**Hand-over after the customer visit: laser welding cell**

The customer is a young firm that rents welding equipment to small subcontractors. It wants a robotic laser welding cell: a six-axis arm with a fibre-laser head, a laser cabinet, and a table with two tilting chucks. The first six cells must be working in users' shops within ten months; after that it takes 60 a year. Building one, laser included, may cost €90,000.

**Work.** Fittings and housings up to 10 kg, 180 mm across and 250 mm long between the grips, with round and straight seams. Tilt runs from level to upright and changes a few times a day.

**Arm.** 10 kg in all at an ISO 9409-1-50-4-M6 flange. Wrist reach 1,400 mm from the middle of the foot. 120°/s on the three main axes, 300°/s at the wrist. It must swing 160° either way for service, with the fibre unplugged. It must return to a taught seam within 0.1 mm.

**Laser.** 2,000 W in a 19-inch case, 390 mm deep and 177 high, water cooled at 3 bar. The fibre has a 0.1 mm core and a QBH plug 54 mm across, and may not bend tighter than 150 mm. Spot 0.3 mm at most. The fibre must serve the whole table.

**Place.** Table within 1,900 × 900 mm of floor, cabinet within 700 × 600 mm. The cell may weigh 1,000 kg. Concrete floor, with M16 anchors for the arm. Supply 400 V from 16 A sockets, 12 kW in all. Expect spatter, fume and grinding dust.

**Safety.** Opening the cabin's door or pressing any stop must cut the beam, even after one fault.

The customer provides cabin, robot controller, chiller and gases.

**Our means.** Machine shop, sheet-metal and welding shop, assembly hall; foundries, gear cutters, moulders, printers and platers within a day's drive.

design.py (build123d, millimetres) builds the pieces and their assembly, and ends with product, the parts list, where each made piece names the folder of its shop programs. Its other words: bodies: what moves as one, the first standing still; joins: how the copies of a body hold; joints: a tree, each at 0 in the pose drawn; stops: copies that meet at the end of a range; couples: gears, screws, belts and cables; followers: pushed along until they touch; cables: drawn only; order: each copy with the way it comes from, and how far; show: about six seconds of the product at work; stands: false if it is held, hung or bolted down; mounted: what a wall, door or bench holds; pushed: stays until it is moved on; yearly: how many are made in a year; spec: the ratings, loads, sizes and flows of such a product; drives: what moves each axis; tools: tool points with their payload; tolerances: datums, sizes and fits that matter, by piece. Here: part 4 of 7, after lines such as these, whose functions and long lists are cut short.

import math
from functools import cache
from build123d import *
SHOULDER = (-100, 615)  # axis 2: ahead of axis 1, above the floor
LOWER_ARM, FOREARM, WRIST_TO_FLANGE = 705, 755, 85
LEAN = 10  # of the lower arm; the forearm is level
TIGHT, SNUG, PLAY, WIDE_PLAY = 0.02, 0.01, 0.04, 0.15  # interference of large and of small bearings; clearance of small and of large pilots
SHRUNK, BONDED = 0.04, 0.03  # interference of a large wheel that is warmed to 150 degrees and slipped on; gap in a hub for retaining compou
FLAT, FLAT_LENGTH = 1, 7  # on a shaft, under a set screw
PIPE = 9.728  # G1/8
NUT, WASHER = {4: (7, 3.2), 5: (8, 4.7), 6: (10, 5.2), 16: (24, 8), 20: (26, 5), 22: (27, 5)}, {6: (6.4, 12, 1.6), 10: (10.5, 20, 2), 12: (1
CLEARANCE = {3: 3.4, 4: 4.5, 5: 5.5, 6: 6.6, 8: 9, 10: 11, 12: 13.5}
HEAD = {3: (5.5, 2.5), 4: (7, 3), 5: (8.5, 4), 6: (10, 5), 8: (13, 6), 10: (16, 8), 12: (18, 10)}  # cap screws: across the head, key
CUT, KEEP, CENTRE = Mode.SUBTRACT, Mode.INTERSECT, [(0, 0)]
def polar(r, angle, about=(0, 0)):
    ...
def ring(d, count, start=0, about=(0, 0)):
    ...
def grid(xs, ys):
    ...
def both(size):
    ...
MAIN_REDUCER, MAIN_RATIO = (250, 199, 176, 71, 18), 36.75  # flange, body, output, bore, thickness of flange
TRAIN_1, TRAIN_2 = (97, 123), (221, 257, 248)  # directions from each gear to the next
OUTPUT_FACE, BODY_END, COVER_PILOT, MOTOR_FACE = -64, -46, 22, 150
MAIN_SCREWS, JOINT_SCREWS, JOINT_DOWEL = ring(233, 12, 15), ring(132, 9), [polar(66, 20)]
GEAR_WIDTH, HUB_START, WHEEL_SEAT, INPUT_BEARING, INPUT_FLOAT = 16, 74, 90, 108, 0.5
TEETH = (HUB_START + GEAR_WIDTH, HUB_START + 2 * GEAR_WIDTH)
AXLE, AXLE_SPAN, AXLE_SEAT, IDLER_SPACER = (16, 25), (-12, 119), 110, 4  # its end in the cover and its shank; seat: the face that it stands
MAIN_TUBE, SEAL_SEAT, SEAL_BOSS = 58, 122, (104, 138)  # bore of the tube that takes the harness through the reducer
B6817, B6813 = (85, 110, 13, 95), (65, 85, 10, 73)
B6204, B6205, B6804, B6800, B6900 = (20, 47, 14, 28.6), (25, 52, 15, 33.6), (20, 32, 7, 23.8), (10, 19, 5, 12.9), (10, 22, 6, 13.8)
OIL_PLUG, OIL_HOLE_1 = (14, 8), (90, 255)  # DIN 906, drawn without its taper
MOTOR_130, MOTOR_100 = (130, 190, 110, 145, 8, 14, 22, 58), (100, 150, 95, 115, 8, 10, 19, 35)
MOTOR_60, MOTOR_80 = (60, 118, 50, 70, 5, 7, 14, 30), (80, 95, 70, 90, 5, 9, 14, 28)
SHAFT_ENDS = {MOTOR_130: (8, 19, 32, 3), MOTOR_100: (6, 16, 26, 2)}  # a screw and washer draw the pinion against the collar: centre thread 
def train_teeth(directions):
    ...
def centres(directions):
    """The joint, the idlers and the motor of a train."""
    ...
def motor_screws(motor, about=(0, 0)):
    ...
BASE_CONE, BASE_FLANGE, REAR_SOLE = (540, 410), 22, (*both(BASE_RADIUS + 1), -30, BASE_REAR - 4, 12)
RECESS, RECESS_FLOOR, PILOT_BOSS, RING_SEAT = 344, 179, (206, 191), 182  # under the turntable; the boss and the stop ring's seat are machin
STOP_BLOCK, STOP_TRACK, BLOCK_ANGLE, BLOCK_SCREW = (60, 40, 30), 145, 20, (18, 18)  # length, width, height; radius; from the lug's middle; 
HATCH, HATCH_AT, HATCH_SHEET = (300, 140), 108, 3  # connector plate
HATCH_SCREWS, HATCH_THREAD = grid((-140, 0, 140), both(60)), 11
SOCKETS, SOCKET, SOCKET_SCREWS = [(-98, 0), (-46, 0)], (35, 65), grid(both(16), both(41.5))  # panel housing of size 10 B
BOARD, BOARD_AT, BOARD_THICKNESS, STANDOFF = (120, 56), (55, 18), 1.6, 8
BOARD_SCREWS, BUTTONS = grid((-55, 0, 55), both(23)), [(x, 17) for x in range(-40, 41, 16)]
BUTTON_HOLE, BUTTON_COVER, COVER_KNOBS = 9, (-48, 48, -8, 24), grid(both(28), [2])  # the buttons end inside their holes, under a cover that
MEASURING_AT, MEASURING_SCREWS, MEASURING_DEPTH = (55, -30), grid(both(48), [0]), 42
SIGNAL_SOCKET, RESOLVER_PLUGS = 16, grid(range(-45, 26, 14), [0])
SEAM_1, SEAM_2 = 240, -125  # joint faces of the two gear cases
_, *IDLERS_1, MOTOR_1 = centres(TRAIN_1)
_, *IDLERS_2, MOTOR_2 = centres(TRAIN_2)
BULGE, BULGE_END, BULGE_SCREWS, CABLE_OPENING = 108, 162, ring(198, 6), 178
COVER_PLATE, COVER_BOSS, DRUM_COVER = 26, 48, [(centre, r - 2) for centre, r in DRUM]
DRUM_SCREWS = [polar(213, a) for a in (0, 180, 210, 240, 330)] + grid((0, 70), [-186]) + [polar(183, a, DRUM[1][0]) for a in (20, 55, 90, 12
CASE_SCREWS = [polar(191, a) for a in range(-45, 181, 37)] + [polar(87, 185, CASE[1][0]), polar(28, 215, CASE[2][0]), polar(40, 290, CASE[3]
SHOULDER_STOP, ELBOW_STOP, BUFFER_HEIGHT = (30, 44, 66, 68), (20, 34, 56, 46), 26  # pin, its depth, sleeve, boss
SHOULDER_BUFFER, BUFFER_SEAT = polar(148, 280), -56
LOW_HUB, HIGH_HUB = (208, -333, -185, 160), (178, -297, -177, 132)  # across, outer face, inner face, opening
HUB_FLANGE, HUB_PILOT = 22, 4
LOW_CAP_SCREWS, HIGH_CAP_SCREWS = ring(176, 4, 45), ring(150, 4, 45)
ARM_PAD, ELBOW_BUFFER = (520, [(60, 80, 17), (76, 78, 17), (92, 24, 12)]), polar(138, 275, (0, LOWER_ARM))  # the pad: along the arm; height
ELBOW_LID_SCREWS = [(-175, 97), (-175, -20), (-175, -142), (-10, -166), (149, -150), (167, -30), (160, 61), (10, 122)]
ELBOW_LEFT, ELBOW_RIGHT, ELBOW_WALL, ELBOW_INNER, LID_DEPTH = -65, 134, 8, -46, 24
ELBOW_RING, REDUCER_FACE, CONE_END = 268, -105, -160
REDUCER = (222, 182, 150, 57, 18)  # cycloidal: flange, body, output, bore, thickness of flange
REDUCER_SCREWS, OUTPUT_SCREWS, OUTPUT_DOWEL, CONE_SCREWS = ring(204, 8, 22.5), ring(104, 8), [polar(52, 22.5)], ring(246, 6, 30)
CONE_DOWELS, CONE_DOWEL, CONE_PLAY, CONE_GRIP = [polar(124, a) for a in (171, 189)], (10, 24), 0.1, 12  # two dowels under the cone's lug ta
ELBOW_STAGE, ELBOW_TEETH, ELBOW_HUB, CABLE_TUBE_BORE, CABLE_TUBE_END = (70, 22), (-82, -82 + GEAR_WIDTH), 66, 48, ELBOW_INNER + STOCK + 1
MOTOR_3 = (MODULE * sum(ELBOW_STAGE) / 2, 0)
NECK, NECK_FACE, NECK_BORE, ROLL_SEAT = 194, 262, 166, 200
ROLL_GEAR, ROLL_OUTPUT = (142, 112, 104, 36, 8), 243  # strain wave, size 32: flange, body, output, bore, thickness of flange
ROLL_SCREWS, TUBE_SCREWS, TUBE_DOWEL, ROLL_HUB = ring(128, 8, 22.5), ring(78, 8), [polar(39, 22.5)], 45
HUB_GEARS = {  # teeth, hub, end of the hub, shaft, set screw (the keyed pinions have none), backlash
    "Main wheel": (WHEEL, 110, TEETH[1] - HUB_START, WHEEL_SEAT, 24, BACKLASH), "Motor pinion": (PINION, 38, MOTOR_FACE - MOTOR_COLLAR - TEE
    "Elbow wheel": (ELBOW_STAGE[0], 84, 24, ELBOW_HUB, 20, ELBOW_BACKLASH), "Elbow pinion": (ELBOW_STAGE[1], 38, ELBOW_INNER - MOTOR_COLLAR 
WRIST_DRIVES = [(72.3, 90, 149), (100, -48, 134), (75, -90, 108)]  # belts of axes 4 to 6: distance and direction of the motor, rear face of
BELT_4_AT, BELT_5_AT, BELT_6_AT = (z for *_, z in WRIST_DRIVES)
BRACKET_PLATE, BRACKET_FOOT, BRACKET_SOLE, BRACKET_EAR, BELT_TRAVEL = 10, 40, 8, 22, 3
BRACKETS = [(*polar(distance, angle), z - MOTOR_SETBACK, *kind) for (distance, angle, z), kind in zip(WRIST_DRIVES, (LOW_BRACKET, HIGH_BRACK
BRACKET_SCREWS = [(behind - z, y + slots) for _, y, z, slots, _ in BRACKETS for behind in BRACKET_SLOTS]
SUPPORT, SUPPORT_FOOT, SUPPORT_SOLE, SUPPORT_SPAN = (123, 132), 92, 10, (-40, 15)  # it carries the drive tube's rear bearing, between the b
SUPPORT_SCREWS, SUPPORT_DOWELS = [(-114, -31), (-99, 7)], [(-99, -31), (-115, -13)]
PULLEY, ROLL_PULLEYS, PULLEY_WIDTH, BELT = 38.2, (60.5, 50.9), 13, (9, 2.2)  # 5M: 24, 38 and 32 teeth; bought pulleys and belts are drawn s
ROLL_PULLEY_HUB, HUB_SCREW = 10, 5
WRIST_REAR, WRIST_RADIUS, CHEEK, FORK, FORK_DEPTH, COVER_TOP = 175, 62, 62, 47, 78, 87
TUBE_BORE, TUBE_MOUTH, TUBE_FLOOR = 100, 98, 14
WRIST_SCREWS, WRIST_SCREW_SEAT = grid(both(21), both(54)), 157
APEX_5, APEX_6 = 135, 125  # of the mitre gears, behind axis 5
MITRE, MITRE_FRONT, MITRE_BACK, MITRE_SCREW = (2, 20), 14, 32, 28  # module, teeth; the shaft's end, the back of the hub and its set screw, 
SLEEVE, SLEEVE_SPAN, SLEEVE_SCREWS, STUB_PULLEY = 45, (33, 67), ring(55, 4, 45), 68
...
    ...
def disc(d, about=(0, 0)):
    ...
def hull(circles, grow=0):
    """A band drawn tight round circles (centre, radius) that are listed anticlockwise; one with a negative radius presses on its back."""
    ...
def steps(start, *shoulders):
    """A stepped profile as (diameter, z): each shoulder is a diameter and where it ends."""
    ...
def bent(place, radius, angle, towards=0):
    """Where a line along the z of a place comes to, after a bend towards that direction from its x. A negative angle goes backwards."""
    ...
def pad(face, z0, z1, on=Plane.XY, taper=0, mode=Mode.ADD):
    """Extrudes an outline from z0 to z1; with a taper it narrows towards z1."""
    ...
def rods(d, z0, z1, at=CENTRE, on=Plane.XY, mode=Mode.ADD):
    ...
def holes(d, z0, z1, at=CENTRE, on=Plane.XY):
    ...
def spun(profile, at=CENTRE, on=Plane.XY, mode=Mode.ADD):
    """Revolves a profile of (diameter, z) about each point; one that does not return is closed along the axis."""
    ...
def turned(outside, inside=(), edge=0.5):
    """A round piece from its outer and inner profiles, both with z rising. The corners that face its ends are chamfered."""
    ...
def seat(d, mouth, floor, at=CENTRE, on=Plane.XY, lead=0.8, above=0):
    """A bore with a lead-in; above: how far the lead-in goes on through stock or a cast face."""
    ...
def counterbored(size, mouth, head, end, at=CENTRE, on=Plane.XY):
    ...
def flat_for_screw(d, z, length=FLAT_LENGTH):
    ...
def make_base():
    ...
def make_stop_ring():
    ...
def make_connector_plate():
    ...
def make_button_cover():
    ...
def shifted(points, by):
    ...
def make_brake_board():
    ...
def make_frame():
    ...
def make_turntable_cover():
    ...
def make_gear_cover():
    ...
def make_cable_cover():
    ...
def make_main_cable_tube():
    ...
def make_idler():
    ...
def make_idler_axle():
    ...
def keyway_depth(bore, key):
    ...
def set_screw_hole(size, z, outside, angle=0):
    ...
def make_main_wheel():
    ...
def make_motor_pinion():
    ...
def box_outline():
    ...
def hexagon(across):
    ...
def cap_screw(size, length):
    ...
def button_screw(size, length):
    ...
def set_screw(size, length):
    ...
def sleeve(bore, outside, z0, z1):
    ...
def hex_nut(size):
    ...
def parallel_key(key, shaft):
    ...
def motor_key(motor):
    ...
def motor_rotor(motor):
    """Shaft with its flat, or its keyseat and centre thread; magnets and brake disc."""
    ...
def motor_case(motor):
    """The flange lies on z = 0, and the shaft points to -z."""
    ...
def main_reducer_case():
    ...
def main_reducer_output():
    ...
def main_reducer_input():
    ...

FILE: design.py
def roll_gear_case():
    flange, body, output, _, thick = ROLL_GEAR
    with BuildPart() as part:
        spun(steps(ROLL_SEAT - 14, (body - PLAY, ROLL_SEAT), (flange, ROLL_SEAT + thick), (body + 2, ROLL_OUTPUT - 6)))
        spun(steps(ROLL_SEAT - 15, (ROLL_HUB + 0.1, ROLL_SEAT + 6), (output + 0.1, ROLL_OUTPUT)), mode=CUT)
        holes(CLEARANCE[6], ROLL_SEAT, ROLL_SEAT + thick, ROLL_SCREWS)
    return part.part


def roll_gear_output():
    with BuildPart() as part:
        rods(ROLL_GEAR[2], ROLL_SEAT + 6.05, ROLL_OUTPUT)
        spun(steps(ROLL_SEAT, (ROLL_HUB + 0.1, ROLL_SEAT + 26), (ROLL_GEAR[3], ROLL_OUTPUT)), mode=CUT)
        holes(6, ROLL_OUTPUT - 14, ROLL_OUTPUT, TUBE_SCREWS)
        holes(6 + PLAY, ROLL_OUTPUT - 8, ROLL_OUTPUT, TUBE_DOWEL)
    return part.part


def bend_gear_case():
    flange, body, output = BEND_GEAR
    with BuildPart() as part:
        spun(steps(FORK, (body - PLAY, CHEEK), (flange, CHEEK + 5)))
        spun(steps(FORK, (output + 0.1, CHEEK - 2), (ROD + 0.1, CHEEK + 5)), mode=CUT)
        holes(CLEARANCE[4], CHEEK, CHEEK + 5, BEND_SCREWS)
    return part.part


def bend_gear_output():
    with BuildPart() as part:
        rods(BEND_GEAR[2], TILT_SIDE - 2, CHEEK - 2.05)
        holes(20.1, CHEEK - 9, CHEEK)
        holes(5, TILT_SIDE - 2, TILT_SIDE + 8, BEND_OUTPUT_SCREWS)
        holes(4 + PLAY, TILT_SIDE - 2, TILT_SIDE + 4, [(x, -y) for x, y in BEND_DOWEL])
    return part.part


def bend_gear_input():
    with BuildPart() as part:
        spun(steps(CHEEK - 8.95, (20, CHEEK - 2.05), (ROD, STUB_PULLEY + PULLEY_WIDTH)))
        flat_for_screw(ROD, STUB_PULLEY + PULLEY_WIDTH / 2)
    return part.part


def turn_gear_case():
    flange, body, output = TURN_GEAR
    with BuildPart() as part:
        spun(steps(MITRE_BACK + 1, (body - PLAY, TURN_SEAT), (flange, TURN_SEAT + 6), (body + 3, TURN_SEAT + 19)))
        spun(steps(MITRE_BACK, (ROD + 0.1, TURN_SEAT), (output + 0.1, TURN_SEAT + 20)), mode=CUT)
        holes(CLEARANCE[4], TURN_SEAT, TURN_SEAT + 6, TURN_SCREWS)
    return part.part


def turn_gear_output():
    face = WRIST_TO_FLANGE - FLANGE_THICKNESS
    with BuildPart() as part:
        rods(TURN_GEAR[2], TURN_SEAT + 0.05, face)
        holes(24.1, TURN_SEAT, TURN_SEAT + 10)
        holes(4, face - 9, face, FLANGE_SCREWS)
        holes(4 + PLAY, face - 6, face, FLANGE_DOWEL)
    return part.part


def turn_gear_input():
    with BuildPart() as part:
        spun(steps(MITRE_FRONT, (ROD, TURN_SEAT + 0.05), (24, TURN_SEAT + 9.95)))
        flat_for_screw(ROD, MITRE_SCREW)
    return part.part


def mitre_hub(bore):
    return max(27, bore + 12)


@cache
def mitre_gear(bore):
    """The apex of its cone is the origin; the hub lies towards +z."""
    module, count = MITRE
    radius, inner, lean = module * count / 2, 0.72, math.sqrt(0.5)
    on_back_cone = lambda height, side: Vector(radius + height * lean, side, radius - height * lean)
    widths = [(-1.3 * module, 1.0 * module), (0, 0.72 * module), (0.95 * module, 0.27 * module)]
    section = [on_back_cone(h, w) for h, w in widths] + [on_back_cone(h, -w) for h, w in widths[::-1]]
    tooth = Solid.make_loft([Wire.make_polygon([p * f for p in section]) for f in (1, inner)], ruled=True)
    root, hub = on_back_cone(-1.15 * module, 0), mitre_hub(bore)
    with BuildPart() as part:
        spun([(2 * root.X * inner, root.Z * inner), (2 * root.X, root.Z), (hub, root.Z + 2.5), (hub, MITRE_BACK - 0.5), (bore + 2.8, MITRE_BACK - 0.5), (bore + 2.8, MITRE_BACK)])
        add([Rot(0, 0, 360 * k / count) * tooth for k in range(count)])
        holes(bore + BONDED, 0, MITRE_BACK)
        set_screw_hole(4, MITRE_SCREW, hub)
    return part.part


def pulley_screw(hub):
    return HUB_SCREW - hub if hub else PULLEY_WIDTH / 2


@cache
def pulley(d, bore, hub=0, flanges=5):
    with BuildPart() as part:
        spun(steps(0, (d + flanges, 1.5), (d, PULLEY_WIDTH - 1.5), (d + flanges, PULLEY_WIDTH)) if flanges else steps(0, (d, PULLEY_WIDTH)))
        if hub:
            rods(bore + 12, -hub, 0)
        holes(bore + BONDED, -hub, PULLEY_WIDTH)
        set_screw_hole(4, pulley_screw(hub), d)
    return part.part


@cache
def belt(distance, driven=PULLEY, driver=PULLEY):
    width, thickness = BELT
    wheels = [((0, 0), driven / 2), ((distance, 0), driver / 2)]
    wheels += [(ROLLERS[distance], -ROLLER / 2 - thickness - 0.02)] if distance in ROLLERS else []
    with BuildPart() as part:
        pad(hull(wheels, thickness), (PULLEY_WIDTH - width) / 2, (PULLEY_WIDTH + width) / 2)
        pad(hull(wheels, 0.02), 0, PULLEY_WIDTH, mode=CUT)
    return part.part


@cache
def socket(main=False):
    """A multipole connector; the panel's face is z = 0."""
    with BuildPart() as part:
        pad(square(SOCKET[0] + 8, SOCKET[1] + 28, 4), 0, 4)
        pad(square(SOCKET[0] + 8, SOCKET[1] + 8, 4), 4, 26)
        pad(square(SOCKET[0] - 2, SOCKET[1] - 2, 3), -16, 0)
        pad(square(SOCKET[0] - 6, SOCKET[1] - 6, 2), 12, 26, mode=CUT)
        for d, pins in [(4, grid(both(7), (-20, 0, 20))), (1.6, grid((-9, 0, 9), (-13, -7, 7, 13)))] if main else [(2.5, grid((-8, 0, 8), range(-20, 21, 8)))]:
            rods(d, 12, 22, pins)
        holes(CLEARANCE[4], 0, 4, SOCKET_SCREWS)
    return part.part


def measuring_unit():
    with BuildPart() as part:
        pad(square(110, 30, 3), -MEASURING_DEPTH, 0)
        rods(18, -MEASURING_DEPTH - 18, -MEASURING_DEPTH, [(44, 0)])  # its battery
        rods(10, -MEASURING_DEPTH - 10, -MEASURING_DEPTH, RESOLVER_PLUGS)
        rods(SIGNAL_SOCKET, 0, 15)
        holes(SIGNAL_SOCKET - 4, 6, 15)
        holes(4, -10, 0, MEASURING_SCREWS)
    return part.part


@cache
def gland(thread, bore, wall):
    """On a wall of that thickness below z = 0."""
    with BuildPart() as part:
        pad(hexagon(thread + 4), 0, 4)
        turned(steps(-wall - 7, (thread, 4), (thread + 1, 9)))
        holes(bore, -wall - 7, 9)
    return part.part


@cache
def grommet(hole, bore, wall):
    with BuildPart() as part:
        spun(steps(-wall, (hole, 0), (hole + 6, 2)))
        holes(bore, -wall, 2)
    return part.part


@cache
def push_fitting(thread, hose):
    outside, bore = hose
    with BuildPart() as part:
        spun(steps(-PORT_THREAD, (thread, 0), (outside + 6, outside + 9), (outside + 7, outside + 12)))
        pad(hexagon(outside + 7), 0, 6)
        spun(steps(-PORT_THREAD, (bore, 6), (outside + 0.1, outside + 12)), mode=CUT)
    return part.part


def elbow_fitting(hose):
    """The hose leaves towards -x."""
    (outside, bore), (level, reach) = hose, HOSE_ELBOW
    with BuildPart() as part:
        spun(steps(-PORT_THREAD, (PIPE, 0), (outside + 6, level + 8)))
        pad(hexagon(outside + 7), 0, 5)
        rods(outside + 5, 0, -reach, [(0, level)], Plane.YZ)
        holes(bore + 1, -PORT_THREAD, level + 3)
        spun(steps(0, (bore, -8), (outside + 0.1, -reach)), [(0, level)], Plane.YZ, CUT)
    return part.part


def blanking_plug():
    with BuildPart() as part:
        spun(steps(-PORT_THREAD, (PIPE, 0), (14, 3)))
        pad(hexagon(5), -2, 3, mode=CUT)
    return part.part


def end_washer(motor):
    size, _, across, thickness = SHAFT_ENDS[motor]
    return sleeve(size + 0.4, across, -thickness, 0)


def stop_block():
    length, width, height = STOP_BLOCK
    with BuildPart() as part:
        pad(square(length, width, 3), 0, height)
        counterbored(6, height, BLOCK_SCREW[1], 0, [(BLOCK_SCREW[0], 0)])
    return part.part


def buffer(stop):
    return sleeve(stop[0] - 0.4, stop[2], 0, BUFFER_HEIGHT)


def liner(bore, start, end):
    return sleeve(bore - 2 * LINER_WALL, bore + 0.4, start - LINER_ENDS[0], end + LINER_ENDS[1])


def clip_post(name):
    height, thread = POST_HEIGHTS[name], CLIP_POST[0]
    with BuildPart() as part:
        pad(hexagon(10), 0, height)
        rods(6, -thread, 0)
        holes(6, height - thread - 2, height)
    return part.part


def harness_clip(bore):
    (width, thickness), centre = CLIP_BAND, clip_centre(bore)
    with BuildPart() as part:
        pad(rect(-width / 2, centre[0], *both(width / 2)), 0, thickness)
        rods(bore + 2 * thickness, *both(width / 2), [centre], Plane.XZ)
        holes(bore, *both(width / 2), [centre], Plane.XZ)
        holes(CLEARANCE[6], 0, thickness)
    return part.part


def foot_shim():
    """Its slot lets it slide in under a loosened bolt."""
    width, thickness = SHIM
    with BuildPart() as part:
        pad(rect(*both(width / 2), -FOOT_BOLTS[0][1], FOOT[1] - FOOT_BOLTS[0][1], 2), -thickness, 0)
        pad(hull([((0, y), CLEARANCE[8] / 2) for y in (-FOOT[1], 0)]), -thickness, 0, mode=CUT)
    return part.part


@cache
def thumb_screw():
    with BuildPart() as part:
        spun(steps((LENS[0] - HEAD_WIDTH) / 2, (6, 3), (22, 6), (24, 14), (18, 16)))
    return part.part


@cache
def knurled_knob():
    with BuildPart() as part:
        spun(steps(-6, (4, 0), (7, 4), (12, 8)))
    return part.part


def tension_roller():
    with BuildPart() as part:
        spun(steps(0, (12, 6.5), (ROLLER, 18.5)))
        counterbored(4, 18.5, 13, 0, [(ROLLER_THROW, 0)])
    return part.part


def weld_stud():
    with BuildPart() as part:
        spun(steps(0, (10, 1), (5, 12)))
    return part.part


def door_cam():
    """Round under the lock's barrel; locked, its tongue points up."""
    width, thickness = CAM
    with BuildPart() as part:
        spun(steps(-4, (6, -14.05), (8, -CAM_AT)))
        pad(rect(*both(width / 2), -4, 31, 3), -CAM_AT, -CAM_AT - thickness)
    return part.part


def fibre_receiver():
    """The cone, bayonet, dust seal and contacts of the QBH standard lie inside, and are not drawn."""
    groove, z = RECEIVER_GROOVE
    foot, spigot = BARREL_TOP - 13, SOCKET_SPIGOT - PLAY
    with BuildPart() as part:
        turned(steps(foot, (spigot, z - 2.5), (groove, z + 2.5), (spigot, BARREL_TOP), (58, BARREL_TOP + 6), (SOCKET_NECK, RECEIVER_TOP)), steps(foot, (16, FIBRE_END), (PLUG, RECEIVER_TOP)))
    return part.part


def fibre_plug():
    with BuildPart() as part:
        spun(steps(FIBRE_END, (PLUG - PLAY, RECEIVER_TOP)) + [(SOCKET_NECK, RECEIVER_TOP), (38, PLUG_TOP)])
        holes(PLUG, PLUG_TOP - 3, PLUG_TOP)
        rods(WATER_HOSE[0] + 4, 0, -PORT_END, PLUG_PORTS, Plane.XZ)
    return part.part


def fibre_bush():
    """The head's clamp squeezes it onto the bundle. Its tail is drawn as the span bends it, towards x."""
    (root, tip, length), top, arc = BUSH_TAIL, Pos(0, 0, HOLDER[1] / 2), FIBRE_BEND * math.pi / 2
    places, middle = [bent(top, FIBRE_BEND, angle) for angle in (0, 45, 90)], root + (tip - root) * arc / length
    path = Edge.make_three_point_arc(*(place.position for place in places))
    with BuildPart() as part:
        for (shank, first, second, last), mode in (((FIBRE_BUSH + 0.5, root, middle, tip), Mode.ADD), ([BUNDLE] * 4, CUT)):
            spun(steps(-HOLDER[1] / 2 - 3, (first, -HOLDER[1] / 2), (shank, HOLDER[1] / 2)), mode=mode)
            sweep([top * disc(first), places[-1] * disc(second)], path, multisection=True, mode=mode)
            spun([(second, 0), (last, length - arc)], on=Plane(places[-1]), mode=mode)
    return part.part


def boom_sleeve():
    (root, tip, length), (collar, grip) = BOOM_SLEEVE, SLEEVE_COLLAR
    with BuildPart() as part:
        turned([(collar, -grip), (collar, 0), (root, grip), (tip, length)], steps(-grip, (BOOM_TUBE[0] + 0.2, 0), (BOOM_BORE - 1, length)), 0)
    return part.part


def store_wheel():
    (outside, width, inside, web), (hub, length) = STORE_WHEEL, STORE_HUB
    with BuildPart() as part:
        rods(outside, *both(width / 2))
        Torus(FIBRE_BEND + 0.5, BUNDLE / 2 + 0.5, mode=CUT)
        for side in (-1, 1):
            holes(inside, side * web / 2, side * width / 2)
        rods(hub, *both(length / 2))
        seat(STORE_PIN[0] + 0.2, -length / 2, length / 2)
    return part.part


def store_pin():
    (size, length, head, height), (groove, z) = STORE_PIN, PIN_GROOVE
    with BuildPart() as part:
        turned(steps(-height, (head, 0), (size, z), (groove, z + 1.05), (size, length)))
    return part.part


def store_clip():
    """Open towards x."""
    with BuildPart() as part:
        rods(2 * PIN_GROOVE[0], 0, 1)
        holes(PIN_GROOVE[0], 0, 1)
        pad(outline([(0, -2), (10, -7), (10, 7), (0, 2)]), 0, 1, mode=CUT)
    return part.part


def window_seal():
    """A foot that lies on the window, and a thin lip that bends."""
    with BuildPart() as part:
        spun([(32, 0), (WINDOW[0], 0), (WINDOW[0], 1.5), (33.2, 1.5), (35.6, WINDOW_SEAL), (34.8, WINDOW_SEAL), (32, 1.5), (32, 0)])
    return part.part


def seam_camera():
    with BuildPart() as part:
        size, length = CAMERA
        pad(rect(0, length, *both(size / 2)), 0, size)
        rods(14, -4, 0, [(0, size / 2)], Plane.YZ)
        counterbored(3, size, 15, 0, grid(CAMERA_SCREWS, [0]))
    return part.part


def levelling_foot():
    with BuildPart() as part:
        spun([(50, 0), (50, 6), (24, 14), (16, 14), (16, 75)])
        pad(hexagon(22), 14, 24)
        pad(hull([((0, 0), 22), ((ANCHOR_LUG[0], 0), 14)]), 0, 5)
        holes(ANCHOR_LUG[1], 0, 5, [(ANCHOR_LUG[0], 0)])
    return part.part


def worm_gearbox_case():
    upright = Plane((WORM[0], 0, WORM[1]), x_dir=(0, 0, 1), z_dir=(0, 1, 0))
    with BuildPart() as part:
        pad(box_outline(), *GEARBOX_SPAN, ACROSS)
        pad(rect(*both(BOX_HALF + 2), PLINTH[2] - 1, BOX_TOP, 2), *GEARBOX_RIB, ACROSS)
        rods(56, BOX_TOP, WORM_FLANGE - 9, on=upright)
        pad(square(MOTOR_80[0], MOTOR_80[0] - 1, 5), WORM_FLANGE - 9, WORM_FLANGE, upright)
        holes(MOTOR_80[2], WORM_FLANGE - 4, WORM_FLANGE, on=upright)
        holes(5, WORM_FLANGE - 9, WORM_FLANGE, motor_screws(MOTOR_80), upright)
        spun(steps(SPINDLE_HEIGHT - 20, (23.9, SPINDLE_HEIGHT + 28), (30.1, SPINDLE_HEIGHT + 38), (26.1, WORM_FLANGE)), on=upright, mode=CUT)
        spun(steps(GEARBOX_SPAN[0], (38.1, 40), (56.1, 64), (38.1, GEARBOX_SPAN[1])), [SPINDLE], ACROSS, CUT)
        for face, way in zip(GEARBOX_SPAN, (1, -1)):
            holes(8, face, face + way * 17, BOX_SCREWS, ACROSS)
    return part.part


def worm_gearbox_output():
    with BuildPart() as part:
        spun(steps(GEARBOX_SPAN[0], (38, 40.05), (56, 63.95), (38, GEARBOX_SPAN[1] - 1), (32, GEARBOX_SPAN[1])))
        holes(B6205[0], *GEARBOX_SPAN)
        pad(rect(0, keyway_depth(B6205[0], SPINDLE_KEY), *both(SPINDLE_KEY[0] / 2)), *GEARBOX_SPAN, mode=CUT)
    return part.part


def worm_gearbox_input():
    with BuildPart() as part:
        mesh = SPINDLE_HEIGHT - WORM_FLANGE
        spun(steps(mesh - 19.9, (23.8, mesh + 28.05), (30, mesh + 37.95), (26, -6)))
        pad((disc(MOTOR_80[6]) & rect(-20, MOTOR_80[6] / 2 - FLAT, -20, 20)).face(), -MOTOR_80[7] - 1, -6, mode=CUT)
    return part.part


def chuck():
    d, length = CHUCK
    with BuildPart() as part:
        turned(steps(0, (d, length)), steps(0, (CHUCK_RECESS, 3.5), (22, length)), 1)
        holes(8, 0, 16, CHUCK_SCREWS)
        for angle in (30, 150, 270):
            jaw = Plane.XZ.rotated((0, 0, angle))
            pad(outline([(12, length - 12), (51, length - 12), (51, length + 8), (38, length + 8), (38, length + 17), (25, length + 17), (25, length + 26), (12, length + 26)]), -7, 7, jaw)
            pinion = Plane.YZ.rotated((0, 0, angle + 60))
            holes(26, d / 2 - 2.5, d, [(0, 36)], pinion)
            pad(square(10, 10, 0, (0, 36)), d / 2 - 14, d, pinion, mode=CUT)
    return part.part


@cache
def clamp_lever():
    with BuildPart() as part:
        spun(steps(-QUADRANT_PLATE - 16, (10, 0), (22, 12), (28, 26)))
        loft([Plane.YZ.offset(x) * square(width, 9, 3, (0, z)) for x, width, z in ((8, 18, 19), (108, 9, 34))])
    return part.part


def tilt_brake():
    """Screw, disc springs and outer ring are drawn as one."""
    _, size, reach = TILT_BRAKE
    head, key = HEAD[size]
    with BuildPart() as part:
        spun(steps(-reach, (size, 0), (BRAKE_RING[1], BRAKE_RING[2]), (16, 7), (head, 7 + size)))
        pad(hexagon(key), 11, 7 + size, mode=CUT)
    return part.part


def castor_fork():
    with BuildPart() as part:
        pad(square(73, 73, 6), -3, 0)
        rods(50, -11, -3)
        for y in (-17, 13):
            pad(outline([(-24, -9), (30, -9), (30, -32), (-12, -44), (-26, -44)]), y, y + 4, Plane.XZ)
        rods(8, -17, 17, [CASTOR_WHEEL], Plane.XZ)
        spun(steps(-CABINET_AT[2], (42, -50), (12, -46), (34, -9)), [(28, 0)])  # the foot that is screwed down
        holes(CLEARANCE[6], -3, 0, CASTOR_SCREWS)
    return part.part


@cache
def panel_button(cap, height):
    with BuildPart() as part:
        spun(steps(-36, (20, -10), (22, 0), (29, 3)) + [(cap, 3), (cap, height - 1), (cap - 4, height)])
    return part.part


def lamp_stem():
    with BuildPart() as part:
        spun([(20, -8), (20, 0), (46, 0), (44, 5), (14, 10), (14, 20), (34, 44), (12, 70), (30, 74)])
        holes(6, -8, 74)
    return part.part


def barbs(width):
    """Catch behind a sheet."""
    for side in (-1, 1):
        pad(outline([(side * (width / 2 + x), z - SHEET) for x, z in ((0, 0), (0.5, 0), (0, -4))]), -8, 8, Plane.XZ)


def door_handle():
    with BuildPart() as part:
        pad(square(24, 84, 4), 0, 7)
        pad(square(14, 62, 3, (0, 8)), 7, 14)
        rods(14, 7, 10, [(0, LOCK)])
        pad(square(20, 70, 2), -14, 0)
        holes(6.1, -14, -3.95, [(0, LOCK)])
        barbs(20)
    return part.part


def side_grip():
    with BuildPart() as part:
        pad(square(36, 96, 3), 0, 2)
        pad(square(28, 88, 2), -14, 0)
        pad(square(24, 84, 2), -12, 2, mode=CUT)
        barbs(28)
    return part.part


def pivot_pin():
    """Screwed through the eye on the door, its tip runs in a bush on the cabinet."""
    _, length, thread = PIVOT_EYE
    with BuildPart() as part:
        spun(steps(-PIVOT_TIP[1], (PIVOT_TIP[0], 0), (thread, length), (12, length + 6)))
        pad(hexagon(5), length + 2, length + 6, mode=CUT)
    return part.part


def pivot_eye():
    across, length, thread = PIVOT_EYE
    with BuildPart() as part:
        pad(square(across, across, 2), 0, length)
        holes(thread, 0, length)
    return part.part


def laser_source():
    width, depth, height = LASER
    with BuildPart() as part:
        pad(rect(*both(width / 2), LASER_FRONT, LASER_FRONT + depth), 0, height)
        pad(rect(*both(241), LASER_FRONT - 3, LASER_FRONT), 0, height)  # 19 inch front panel
        rods(COUPLING[0], -LASER_FRONT - depth, -LASER_FRONT - depth - COUPLING[1], shifted(WATER_AT + HEAD_WATER_AT, (0, -SHELF)), Plane.XZ)
        holes(6, 0, 10, LASER_SCREWS)
    return part.part


def din_rail():
    with BuildPart() as part:
        pad(outline([(-17.5, 7.5), (-17.5, 6.5), (-13.5, 6.5), (-13.5, 0), (13.5, 0), (13.5, 6.5), (17.5, 6.5), (17.5, 7.5), (12.5, 7.5), (12.5, 1), (-12.5, 1), (-12.5, 7.5)]), *DIN_RAIL[0], Plane.YZ)
        holes(CLEARANCE[5], 0, 1, [(x, 0) for x, _ in REAR_WALL_SCREWS])
    return part.part


@cache
def rail_unit(width, height, depth):
    """Switchgear that grips the 35 mm rail."""
    with BuildPart() as part:
        pad(square(width, height), 3, depth - 18)
        pad(square(width, 45), depth - 18, depth)
        pad(square(width, 35), 3, 7.5, mode=CUT)
    return part.part


# ================================================================ places
FLIP = Rot(180, 0, 0)
ON_SIDE = Plane.YZ.location
AXIS_1, AXIS_2 = Pos(0, 0, SEAM_1), ON_SIDE * GEARS_2.location
LOWER = ON_SIDE * Pos(*SHOULDER) * Rot(0, 0, LEAN)
ELBOW = LOWER * Pos(0, LOWER_ARM) * Rot(0, 0, -LEAN)
FORE = ELBOW * FORWARD.location
WRIST = ELBOW * Pos(-FOREARM, 0)
NOSE = WRIST * FORWARD.location
HEAD_AT = NOSE * Pos(0, 0, WRIST_TO_FLANGE)
OPTICS = HEAD_AT * ALONG_BEAM.location
HATCH_FACE = ON_HATCH.location * Pos(0, 0, HATCH_SHEET)
BENCH = Pos(*TABLE_AT)
TILTS = [BENCH * Pos(CHUCK_MIDDLE, 0, TABLE[2] + SHIM[1] + PIVOT_HEIGHT) * Rot(0, 0, turn) * Pos(-PIVOT_SPAN / 2, 0) * Plane.XZ.location for turn in (0, 180)]
SPINDLES = [tilt * ACROSS.location for tilt in TILTS]
WORMS = [tilt * Pos(WORM[0], WORM_FLANGE, WORM[1]) * UPWARD.location for tilt in TILTS]
BOX = Pos(*CABINET_AT)
BOX_REAR = BOX * ON_REAR_WALL.location


def at(place, points, z=0, turn=Location()):
    return [place * Pos(x, y, z) * turn for x, y in points]


def meshed(turn, direction, driver, driven):
    """How far a gear must be turned to mesh with one that is turned by turn; direction leads from that one to this."""
    return direction + 180 - 180 / driven - (turn - direction) * driver / driven


def train(place, directions):
    """The places of the idlers and of the motor's shaft, each turned into mesh; the main wheel lies face down, with a tooth at 180 degrees."""
    places, counts, turn = [], train_teeth(directions), 180
    for driven, driver, direction, centre in zip(counts, counts[1:], directions, centres(directions)[1:]):
        turn = meshed(turn, direction, driven, driver)
        places.append(place * Pos(*centre) * Rot(0, 0, turn))
    return places


def radial(place, z, radius):
    """A set screw whose top lies at that radius."""
    return place * Pos(radius, 0, z) * Rot(0, 90, 0)


MAINS, OUTPUTS = [AXIS_1, AXIS_2], [AXIS_1, AXIS_2 * Rot(0, 0, LEAN)]
TRAINS = [train(AXIS_1, TRAIN_1), train(AXIS_2, TRAIN_2)]
IDLERS, DRIVING = [place for places in TRAINS for place in places[:-1]], [places[-1] for places in TRAINS]
IDLER_NUMBERS = [[1], [2, 3]]
MAIN_WHEELS, MAIN_PINIONS = at(AXIS_1, CENTRE, TEETH[1], Rot(0, 180, 0)) + at(AXIS_2, CENTRE, TEETH[1], Rot(0, 180, 0)), [place * Pos(0, 0, TEETH[0]) for place in DRIVING]
MAIN_MOTORS, MAIN_ROTORS = [AXIS_1 * Pos(*MOTOR_1, MOTOR_FACE), AXIS_2 * Pos(*MOTOR_2, MOTOR_FACE)], [place * Pos(0, 0, MOTOR_FACE) for place in DRIVING]
BLOCKS, SHOULDER_STOP_AT, ELBOW_STOP_AT = [AXIS_1 * on.location for on in STOP_BLOCKS], AXIS_2 * Pos(*SHOULDER_BUFFER, BUFFER_SEAT) * FLIP, LOWER * Pos(*ELBOW_BUFFER, HIGH_HUB[2])

POSTS = [place * on.location for place, name in ((Location(), "Base"), (ON_SIDE, "Frame"), (LOWER, "Lower arm"), (ELBOW, "Elbow housing")) for on in CLIP_SEATS[name]]
CLIPS = [post * Pos(0, 0, POST_HEIGHTS[name]) for post, (name, _) in zip(POSTS, CLIP_POSTS)]
ELBOW_WHEEL, ELBOW_OUTPUT = ELBOW * Pos(0, 0, ELBOW_TEETH[0]), LOWER * Pos(0, LOWER_ARM)
ELBOW_MOTOR = ELBOW * Pos(*MOTOR_3, ELBOW_INNER)
ELBOW_PINION = ELBOW * Pos(*MOTOR_3, ELBOW_TEETH[0]) * Rot(0, 0, meshed(0, 0, *ELBOW_STAGE))
ELBOW_ROTOR = ELBOW_PINION * Pos(0, 0, ELBOW_INNER - ELBOW_TEETH[0])
WHEELS = [(place, "Main wheel") for place in MAIN_WHEELS] + [(ELBOW_WHEEL, "Elbow wheel")]
ROLL_PULLEY = FORE * Pos(0, 0, BELT_4_AT + PULLEY_WIDTH) * FLIP
BRACKETS_AT, BRACKET_SEATS = [FORE * Pos(x, y, z) for x, y, z, *_ in BRACKETS], at(ELBOW, BRACKET_SCREWS, ELBOW_INNER + BRACKET_SOLE)
WRIST_MOTORS = [place * FLIP for place in BRACKETS_AT]
HALF_TOOTH = Rot(0, 0, 180 / MITRE[1])
STUBS = [WRIST * Pos(APEX_5, 0) * FLIP, WRIST * Pos(APEX_6, 0), WRIST]  # left cheek, right cheek, tilt housing
TUBE_MITRE, ROD_MITRE, NOSE_MITRE = NOSE * Pos(0, 0, -APEX_5) * FLIP * HALF_TOOTH, NOSE * Pos(0, 0, -APEX_6) * HALF_TOOTH, NOSE * HALF_TOOTH
LEFT, TUBE_AT, ROD_AT = WRIST * FLIP, FORE * HALF_TOOTH.inverse(), FORE * HALF_TOOTH
TENSIONERS = [side * Pos(*ROLLERS[apex], CHEEK) for side, apex in ((LEFT, APEX_5), (WRIST, APEX_6))]
HOLDER_AT = NOSE * Pos(0, 0, -APEX_5) * FLIP
CHEEK_PULLEYS = [place * Pos(0, 0, STUB_PULLEY) for place in STUBS + [LEFT]]
MOTOR_PULLEYS = [FORE * Pos(*polar(distance, angle), z) for distance, angle, z in WRIST_DRIVES]
MOTOR_BELTS = [FORE * Pos(0, 0, z) * Rot(0, 0, angle) for _, angle, z in WRIST_DRIVES]
TUBE_PULLEY, ROD_PULLEY = TUBE_AT * Pos(0, 0, BELT_5_AT), ROD_AT * Pos(0, 0, BELT_6_AT)
MITRES = STUBS + [ROD_MITRE, NOSE_MITRE]
SIDES = [tilt * turn for tilt in TILTS for turn in (Location(), Rot(0, 180, 0))]  # z outwards through each quadrant
OUTSIDE = QUADRANT_GAP / 2 + QUADRANT_PLATE
FEET = [tilt * Pos(FOOT_AT, -PIVOT_HEIGHT) * turn * Pos(0, 0, OUTSIDE) * Plane((0, 0, 0), x_dir=(-1, 0, 0), z_dir=(0, 1, 0)).location for tilt in TILTS for turn in (Location(), Rot(0, 180, 0))]
LEVERS = [tilt * Pos(0, SLOT_RADIUS) * turn * Pos(0, 0, OUTSIDE) for tilt in TILTS for turn in (Location(), FLIP)]
TILT_BRAKES = [tilt * Pos(0, TILT_BRAKE[0]) * turn * Pos(0, 0, OUTSIDE) for tilt in TILTS for turn in (Location(), FLIP)]
CORNERS = grid(both(LEG_X), both(RAIL_Y))
LEFT_WALL, RIGHT_WALL = HEAD_AT * Pos(-HEAD_WIDTH / 2, 0) * ACROSS.location * Rot(0, 180, 0), HEAD_AT * Pos(HEAD_WIDTH / 2, 0) * ACROSS.location
KNIFE_SIDE = OPTICS * Pos(KNIFE[1] / 2, 0, CAMERA_LEVEL) * Plane.XZ.location
CAMERA_AT = KNIFE_SIDE * ON_CAMERA_ARM.location
NOZZLE_AT = OPTICS * Pos(*NOZZLE_END) * Rot(0, -90, 0) * Rot(0, 0, 180)
FITTINGS = at(LEFT_WALL, grid([WATER_WAY[1]], COOLING_PORTS) + [AIR_PORT]) + [NOZZLE_AT * FLIP]  # water in and out, air, gas
REAR_SKIRT = BENCH * Pos(0, TABLE[1] / 2 - SKIRT) * Rot(0, 0, 180) * Plane.XZ.location
CONNECTORS = at(HATCH_FACE, SOCKETS) + [REAR_SKIRT * Pos(*TABLE_SOCKET, SKIRT)]
BOARD_UNDER = ON_HATCH.location * Pos(*BOARD_AT, -STANDOFF - BOARD_THICKNESS)
PIVOTS = [BOX * Pos(x, DOOR_PIVOT[1]) * end for x in both(DOOR_PIVOT[0]) for end in (Pos(0, 0, DOOR_SPAN[0]), Pos(0, 0, DOOR_SPAN[1]) * FLIP)]
PIVOT_BUSHES = [BOX * Pos(x, DOOR_PIVOT[1]) * end for x in both(DOOR_PIVOT[0]) for end in (Pos(0, 0, FLOOR_SHEET), Pos(0, 0, SLOPE[1]) * FLIP)]
ENTRY = BOX * Pos(*ENTRY_AT, CABINET[2] - SHEET) * FLIP
SOCKET_AT, BUSH_AT = BOX * Pos(*FIBRE_EXIT, SOCKET_LEVEL), OPTICS * Pos(0, 0, HOLDER_SCREWS[0][1])
FIBRE_RUN = BUSH_AT.position - SOCKET_AT.position
TOWARDS_HEAD = Rot(0, 0, math.degrees(math.atan2(FIBRE_RUN.Y, FIBRE_RUN.X)))
BOOM = SOCKET_AT * Pos(0, 0, SOCKET_FLOOR) * TOWARDS_HEAD
BOOM_TIP = BOOM * Pos(JIB, 0, MAST + FIBRE_BEND) * Rot(0, 90, 0)
STORE, STORE_PIN_AT = BOX * Pos(*STORE_AT) * ON_SIDE, BOX * Pos(STORE_WALL - STORE_PLAY, *STORE_AT[1:]) * ON_SIDE
FIBRE_CLIP = BOX_REAR * Pos(*FIBRE_CLIP_SCREW) * Rot(0, 0, FIBRE_CLIP_ANGLE + 180)
HANDLE_AT = BOX * Pos(HANDLE[0], 0, HANDLE[1]) * Plane.XZ.location
EARTH_STUDS = [ON_HATCH.location * Pos(-14, -35) * FLIP, BENCH * Pos(CROSS_RAILS[1], 260, RAIL_LEVEL - BOX_TUBE[0] / 2) * FLIP] + [BOX * Pos(x, SHEET, 100) * Rot(-90, 0, 0) for x in both(235)] + at(BOX_REAR, [EARTH_AT])
SHOULDER_SEATS = at(LOWER, JOINT_SCREWS, LOW_HUB[2] - HUB_PILOT - HUB_FLANGE, FLIP)
ELBOW_SEATS = at(ELBOW_OUTPUT, OUTPUT_SCREWS, HIGH_HUB[2] - HUB_PILOT - HUB_FLANGE, FLIP)
OIL_PLUGS = [ON_SIDE * on.location * Pos(0, 0, -1) for on, _ in OIL_HOLES] + [AXIS_1 * Pos(*OIL_HOLE_1, -COVER_PLATE) * FLIP] + [ELBOW * on.location * Pos(0, 0, -1) for on in ELBOW_OIL_HOLES]
RAIL_UNITS = {  # where on the rail; width, height and depth
    "Main breaker": (-190, 54, 84, 74), "Contactor": (-130, 45, 84, 96), "Power supply": (-60, 64, 124, 114), "Earth terminal": (-20, 12, 60, 64), "Safety relay": (0, 23, 100, 114), "Controller": (90, 110, 100, 78), "Gas valves": (185, 44, 84, 70)}


def on_rail(name):
    return BOX_REAR * Pos(RAIL_UNITS[name][0], DIN_RAIL[1]) * rail_unit(*RAIL_UNITS[name][1:])


def screws(size, length, places, kind="ISO4762"):
    return {"bought": f"{kind} M{size}x{length}", "length": length, "shape": lambda: {"ISO4762": cap_screw, "ISO7380": button_screw, "ISO4026": set_screw}[kind](size, length), "at": places}


SCREWS = {  # class 8.8; those of the arm, the head and the spindles go in with medium thread lock
    "Main reducer screw": screws(10, 35, [p for main in MAINS for p in at(main, MAIN_SCREWS, MAIN_REDUCER[4])]),
    "Base screw": screws(12, 40, at(AXIS_1, JOINT_SCREWS, OUTPUT_FACE - BASE_FLANGE + 2, FLIP)),
    "Shoulder screw": screws(12, 45, [p * Pos(0, 0, WASHER[12][2]) for p in SHOULDER_SEATS]),
    "Turntable cover screw": screws(8, 30, at(AXIS_1, DRUM_SCREWS, -16, FLIP)),
    "Gear cover screw": screws(8, 30, at(AXIS_2, CASE_SCREWS, -16, FLIP)),
    "Main motor screw": screws(8, 25, [p for motor in MAIN_MOTORS for p in at(motor, motor_screws(MOTOR_130), MOTOR_130[5])]),
    "Cap screw": screws(5, 12, at(ON_SIDE * Pos(*SHOULDER), BULGE_SCREWS, BULGE_END + 3) + at(LOWER, LOW_CAP_SCREWS, LOW_HUB[1] - 3, FLIP) + at(LOWER * Pos(0, LOWER_ARM), HIGH_CAP_SCREWS, HIGH_HUB[1] - 3, FLIP)),
    "Connector plate screw": screws(6, 12, at(HATCH_FACE, HATCH_SCREWS)),
    "Connector screw": screws(4, 12, [p for socket_at in CONNECTORS for p in at(socket_at, SOCKET_SCREWS, 4)]),
    "Board screw": screws(3, 6, at(HATCH_FACE * Pos(*BOARD_AT), BOARD_SCREWS) + at(BOARD_UNDER, BOARD_SCREWS, 0, FLIP), "ISO7380"),
    "Measuring unit screw": screws(4, 10, at(HATCH_FACE * Pos(*MEASURING_AT), MEASURING_SCREWS)),
    "Reducer screw": screws(10, 35, at(ELBOW, REDUCER_SCREWS, REDUCER_FACE - REDUCER[4], FLIP)),
    "Elbow screw": screws(10, 40, [p * Pos(0, 0, WASHER[10][2]) for p in ELBOW_SEATS]),
    "Cone screw": screws(6, 25, at(ELBOW, CONE_SCREWS, REDUCER_FACE - CONE_GRIP, FLIP)),
    "Elbow motor screw": screws(8, 20, at(ELBOW_MOTOR, motor_screws(MOTOR_100), MOTOR_100[5])),
    "Gear set screw": screws(5, 6, [radial(place, z, shaft / 2 - FLAT + 6) for place, name in WHEELS for *_, shaft, z, _ in [HUB_GEARS[name]]], "ISO4026"),
    "Pinion screw": screws(8, 20, [pinion * Pos(0, 0, -SHAFT_ENDS[MOTOR_130][3]) * FLIP for pinion in MAIN_PINIONS]),
    "Elbow pinion screw": screws(6, 16, [ELBOW_PINION * Pos(0, 0, -SHAFT_ENDS[MOTOR_100][3]) * FLIP], "ISO7380"),
    "Stop block screw": screws(6, 30, [block * Pos(BLOCK_SCREW[0], 0, BLOCK_SCREW[1]) for block in BLOCKS]),
    "Clip screw": screws(6, 12, [clip * Pos(0, 0, CLIP_BAND[1]) for clip in CLIPS]),
    "Lid screw": screws(6, 16, at(ELBOW, ELBOW_LID_SCREWS, ELBOW_RIGHT + 6)),
    "Bracket screw": screws(6, 20, [p * Pos(0, 0, WASHER[6][2]) for p in BRACKET_SEATS]),
    "Support screw": screws(6, 20, at(ELBOW, SUPPORT_SCREWS, ELBOW_INNER + SUPPORT_SOLE)),
    "Wrist motor screw": screws(5, 16, [p for motor in WRIST_MOTORS for p in at(motor, motor_screws(MOTOR_60), MOTOR_60[5])]),
    "Roll gear screw": screws(6, 20, at(FORE, ROLL_SCREWS, ROLL_SEAT + ROLL_GEAR[4])),
    "Forearm screw": screws(6, 25, at(FORE, TUBE_SCREWS, ROLL_OUTPUT + TUBE_FLOOR)),
    "Wrist screw": screws(8, 35, at(NOSE, WRIST_SCREWS, -WRIST_SCREW_SEAT)),
    "Holder screw": screws(4, 12, at(HOLDER_AT, ring(66, 4), WRIST_REAR + 12 - APEX_5)),
    "Sleeve screw": screws(4, 12, [p for stub in STUBS[:2] for p in at(stub, SLEEVE_SCREWS, SLEEVE_SPAN[1] - 1)], "ISO7380"),
    "Trunnion screw": screws(4, 25, at(WRIST, SLEEVE_SCREWS, CHEEK)),
    "Bend gear screw": screws(4, 12, at(LEFT, BEND_SCREWS, CHEEK + 5)),
    "Tilt housing screw": screws(5, 16, at(WRIST, BEND_OUTPUT_SCREWS, TILT_FLOOR)),
    "Turn gear screw": screws(4, 12, at(NOSE, TURN_SCREWS, TURN_SEAT + 6)),
    "Flange screw": screws(4, 14, at(HEAD_AT, FLANGE_SCREWS, -5)),
    "Wrist cover screw": screws(4, 16, [p for side in (LEFT, WRIST) for p in at(side, WRIST_COVER_SCREWS, CHEEK + 9)]),
    "Roller screw": screws(4, 20, [p * Pos(ROLLER_THROW, 0, 13) for p in TENSIONERS]),
    "Mitre set screw": screws(4, 6, [radial(p, MITRE_SCREW, ROD / 2 - FLAT + 6) for p in MITRES] + [radial(TUBE_MITRE, MITRE_SCREW, DRIVE_TUBE[2] / 2 - FLAT + 6)], "ISO4026"),
    "Pulley set screw": screws(4, 6, [radial(p, PULLEY_WIDTH / 2, ROD / 2 - FLAT + 6) for p in CHEEK_PULLEYS + [ROD_PULLEY]] + [radial(TUBE_PULLEY, PULLEY_WIDTH / 2, DRIVE_TUBE[2] / 2 - FLAT + 6)]
                               + [radial(p, PULLEY_WIDTH / 2, MOTOR_60[6] / 2 - FLAT + 6) for p in MOTOR_PULLEYS] + [radial(ROLL_PULLEY, pulley_screw(ROLL_PULLEY_HUB), ROLL_HUB / 2 - FLAT + 6)], "ISO4026"),
    "Grease plug": screws(*GREASE_PLUG, [WRIST * on.location * Pos(0, 0, -1) for on, _ in GREASE_HOLES.values()], "ISO4026"),
    "Head screw": screws(6, 16, at(HEAD_AT, FLANGE_HOLES, 10)),
    "Rail screw": screws(6, 16, at(HEAD_AT, RAIL_SCREWS, RAIL_Z[0] + 3.5), "ISO7380"),
    "Head body screw": screws(5, 16, at(HEAD_AT, BODY_SCREWS + HOLDER_SCREWS, RAIL_Z[0], FLIP)),
    "Fibre clamp screw": screws(4, 20, at(HEAD_AT, CLAMP_SCREWS, BEAM + 12)),
    "Side cover screw": screws(4, 12, at(LEFT_WALL * Pos(*SIDE_COVER_AT), SIDE_COVER_SCREWS, SIDE_COVER[2] / 2)),
    "Blanking screw": screws(4, 6, at(HEAD_AT, POCKET_SCREWS, BODY_FRONT - POCKET_DEPTH) + at(OPTICS, CORNER_SCREWS, BODY_SPAN[1])),
    "Barrel set screw": screws(5, 10, [wall * Pos(x, BODY_SPAN[1] - 7, (BARREL_SPIGOT[0] - PLAY - HEAD_WIDTH) / 2 + 10) for wall, x in ((LEFT_WALL, BEAM), (RIGHT_WALL, -BEAM))], "ISO4026"),
    "Optics set screw": screws(4, 6, [radial(OPTICS * Rot(0, 0, angle), RECEIVER_GROOVE[1], RECEIVER_GROOVE[0] / 2 + 6) for angle in RECEIVER_SCREWS]
                               + [RIGHT_WALL * Pos(8 - BODY_FRONT, DRAWER_AT, (DRAWER[0] - DRAWER_PLAY - HEAD_WIDTH) / 2 + 6)], "ISO4026"),
    "Air knife screw": screws(4, 35, at(OPTICS, KNIFE_SCREWS, KNIFE[0] + 6, FLIP)),
    "Nozzle screw": screws(4, 25, at(OPTICS * Plane.XZ.location, [NOZZLE_SCREW], NOZZLE[0] - KNIFE_FACES[0])),
    "Camera arm screw": screws(4, 10, [KNIFE_SIDE * Pos(4, 0, z) * ACROSS.location for z in (-8, 8)]),
    "Camera screw": screws(3, 20, at(CAMERA_AT, grid(CAMERA_SCREWS, [0]), 15)),
    "Table top screw": screws(8, 16, at(BENCH, TOP_SCREWS, RAIL_LEVEL + BOX_TUBE[0] / 2 - BOX_TUBE[1], FLIP)),
    "Skirt screw": screws(4, 8, at(REAR_SKIRT, SKIRT_SCREWS, SKIRT), "ISO7380"),
    "Foot bolt": screws(8, 20, [p for foot in FEET for p in at(foot, FOOT_BOLTS, FOOT[4])]),
    "Foot screw": screws(6, 25, [foot * Pos(x, FOOT[3], z) * Rot(-90, 0, 0) for foot in FEET for x, z in FOOT_SCREWS]),
    "Tie rod screw": screws(6, 25, [tilt * Pos(*TIE_ROD) * turn * Pos(0, 0, OUTSIDE) for tilt in TILTS for turn in (Location(), FLIP)]),
    "Gearbox screw": screws(8, 30, [p for spindle in SPINDLES for p in at(spindle, BOX_SCREWS, 9 - CRADLE[0] / 2, FLIP)]),
    "Spindle housing screw": screws(8, 40, [p for spindle in SPINDLES for p in at(spindle, BOX_SCREWS, HOUSING_END - 9)]),
    "Spindle screw": screws(10, 20, [spindle * Pos(*SPINDLE, GEARBOX_SPAN[0] - 3) * FLIP for spindle in SPINDLES]),
    "Chuck screw": screws(8, 20, [p for spindle in SPINDLES for p in at(spindle * Pos(*SPINDLE), CHUCK_SCREWS, CHUCK_BACK - 6, FLIP)]),
    "Chuck motor screw": screws(5, 16, [p for worm in WORMS for p in at(worm, motor_screws(MOTOR_80), MOTOR_80[5])]),
    "Castor screw": screws(6, 12, [p for centre in CASTORS for p in at(BOX * Pos(*centre), CASTOR_SCREWS, -3, FLIP)], "ISO7380"),
    "Laser screw": screws(6, 10, at(BOX, LASER_SCREWS, SHELF - FLOOR_SHEET, FLIP), "ISO7380"),
    "Keeper screw": screws(4, 6, at(BOX, KEEPER_SCREWS, SHELF - 2 * FLOOR_SHEET, FLIP), "ISO7380"),
    "Rear wall screw": screws(5, 12, at(BOX_REAR, REAR_WALL_SCREWS, -SHEET, FLIP), "ISO7380"),
    "Boom screw": screws(4, 10, at(SOCKET_AT, BOOM_SCREWS, -SOCKET_FLANGE[1], FLIP), "ISO7380"),
    "Fibre clip screw": screws(6, 12, at(FIBRE_CLIP, CENTRE, -SHEET, FLIP), "ISO7380"),
}


def fitted(name):
    return [place * SCREWS[name]["shape"]() for place in SCREWS[name]["at"]]


BEARINGS = {  # what it is sold as, its sizes and grams, and each place with the bodies and pieces that hold its outer and inner ring
    "Input bearing": ("ball bearing 6817, 85 x 110 x 13", B6817, 270, [(main * Pos(0, 0, INPUT_BEARING), "frame", "Frame-1", f"input {k}", f"Main reducer input-{k}") for k, main in enumerate(MAINS, 1)]),
    "Idler bearing": ("BEARING 6204", B6204, 0, [(place * Pos(0, 0, z), f"idler gear {k}", f"Idler-{k}", "frame", f"Idler axle-{k}") for k, place in enumerate(IDLERS, 1) for z in (HUB_START, TEETH[1] - B6204[2])]),
    "Drive tube bearing": ("sealed ball bearing 6804-2RS, 20 x 32 x 7", B6804, 18, [(place, body, housing, "drive tube", "Drive tube-1") for place, body, housing in (
        (HOLDER_AT * Pos(0, 0, MITRE_BACK + 1), "forearm", "Tube bearing holder-1"), (HOLDER_AT * Pos(0, 0, HOLDER_END - B6804[2]), "forearm", "Tube bearing holder-1"), (FORE * Pos(0, 0, SUPPORT[0] + 1), "upper arm", "Tube support-1"))]),
    "Drive rod bearing": ("BEARING 6800", B6800, 0, [(NOSE * Pos(0, 0, -ROD_BEARINGS - k * B6800[2]), "forearm", "Wrist housing-1", "drive rod", "Drive rod-1") for k in (1, 2)]),
    "Stub bearing": ("sealed ball bearing 6900-2RS, 10 x 22 x 6", B6900, 10, [(stub * Pos(0, 0, z), body, housing, turning, f"Stub shaft-{k}") for k, stub, body, housing, turning in zip((1, 2, 3), STUBS, ("forearm", "forearm", "tilt housing"), ("Bearing sleeve-1", "Bearing sleeve-2", "Trunnion-1"), ("left stub", "right stub", "idler")) for z in (SLEEVE_SPAN[0], SLEEVE_SPAN[1] - B6900[2])]),
    "Trunnion bearing": ("sealed ball bearing 6813, 65 x 85 x 10", B6813, 130, [(WRIST * Pos(0, 0, CHEEK - 3 - B6813[2]), "forearm", "Wrist housing-1", "tilt housing", "Trunnion-1")]),
    "Spindle bearing": ("sealed ball bearing 6205-2RS, 25 x 52 x 15", B6205, 130, [(spindle * Pos(*SPINDLE, z), f"cradle {k}", f"Spindle housing-{k}", f"spindle {k}", f"Spindle-{k}") for k, spindle in zip((1, 2), SPINDLES) for z in (GEARBOX_SPAN[1], HOUSING_END - B6205[2])]),
}


def rings(name, shape):
    return [place * shape(BEARINGS[name][1]) for place, *_ in BEARINGS[name][3]]


def each(places, shape):
    return [place * shape for place in places]


if __name__ == "__main__":
    assembly = Compound(children=[
        Location() * make_base(),  # Base-1
        Pos(0, 0, RING_SEAT) * make_stop_ring(),  # Stop ring-1
        ON_HATCH.location * make_connector_plate(),  # Connector plate-1
        BOARD_UNDER * make_brake_board(),  # Brake board-1
        *each(at(BOARD_UNDER, BOARD_SCREWS, BOARD_THICKNESS), sleeve(3, 5.5, 0, STANDOFF)),  # Board spacer
        ON_HATCH.location * Pos(*MEASURING_AT) * measuring_unit(),  # Measuring unit-1
        CONNECTORS[0] * socket(True),  # Main connector-1
        *each(CONNECTORS[1:], socket()),  # Connector
        HATCH_FACE * Pos(*BOARD_AT) * make_button_cover(),  # Button cover-1

        *each(at(HATCH_FACE * Pos(*BOARD_AT), COVER_KNOBS, HATCH_SHEET), knurled_knob()),  # Cover knob
        *each([p for socket_at in CONNECTORS for p in at(socket_at, SOCKET_SCREWS, -HATCH_SHEET, FLIP)], hex_nut(4)),  # Connector nut
        *each(EARTH_STUDS, weld_stud()),  # Earth stud
        *each([p * Pos(0, 0, 1) for p in EARTH_STUDS], hex_nut(5)),  # Earth nut
        ON_SIDE * make_frame(),  # Frame-1
        AXIS_1 * make_turntable_cover(),  # Turntable cover-1
        AXIS_2 * make_gear_cover(),  # Gear cover-1
        ON_SIDE * Pos(*SHOULDER, BULGE_END) * make_cable_cover(),  # Cable cover-1
        *each(MAINS, main_reducer_case()),  # Main reducer case
        *each(OUTPUTS, main_reducer_output()),  # Main reducer output
        *each(MAINS, main_reducer_input()),  # Main reducer input
        *each(MAINS, make_main_cable_tube()),  # Main cable tube
        *each(MAINS, liner(MAIN_TUBE, OUTPUT_FACE, SEAL_BOSS[1])),  # Main tube liner
        *each([POSTS[0], POSTS[3]], clip_post("Clip post")),  # Clip post
        POSTS[1] * clip_post("Frame clip post"),  # Frame clip post-1
        POSTS[2] * clip_post("Arm clip post"),  # Arm clip post-1
        POSTS[4] * clip_post("Elbow clip post"),  # Elbow clip post-1
        CLIPS[0] * harness_clip(BASE_CLIP),  # Base harness clip-1
        *each(CLIPS[1:], harness_clip(ARM_CLIP)),  # Harness clip
        *each(MAIN_WHEELS, make_main_wheel()),  # Main wheel
        *each(IDLERS, make_idler()),  # Idler
        *each(IDLERS, make_idler_axle()),  # Idler axle
        *each([place * Pos(0, 0, z) for place in IDLERS for z in (HUB_START + B6204[2], TEETH[1])], sleeve(B6204[0] + 0.1, AXLE[1], 0, IDLER_SPACER)),  # Idler spacer
        *each(MAIN_PINIONS, make_motor_pinion()),  # Motor pinion
        *each(MAIN_PINIONS, end_washer(MOTOR_130)),  # Pinion washer
        *each(MAIN_MOTORS, motor_case(MOTOR_130)),  # Main motor
        *each(MAIN_ROTORS, motor_rotor(MOTOR_130)),  # Main motor rotor
        *each(MAIN_ROTORS, parallel_key(motor_key(MOTOR_130), MOTOR_130[6])),  # Main motor key
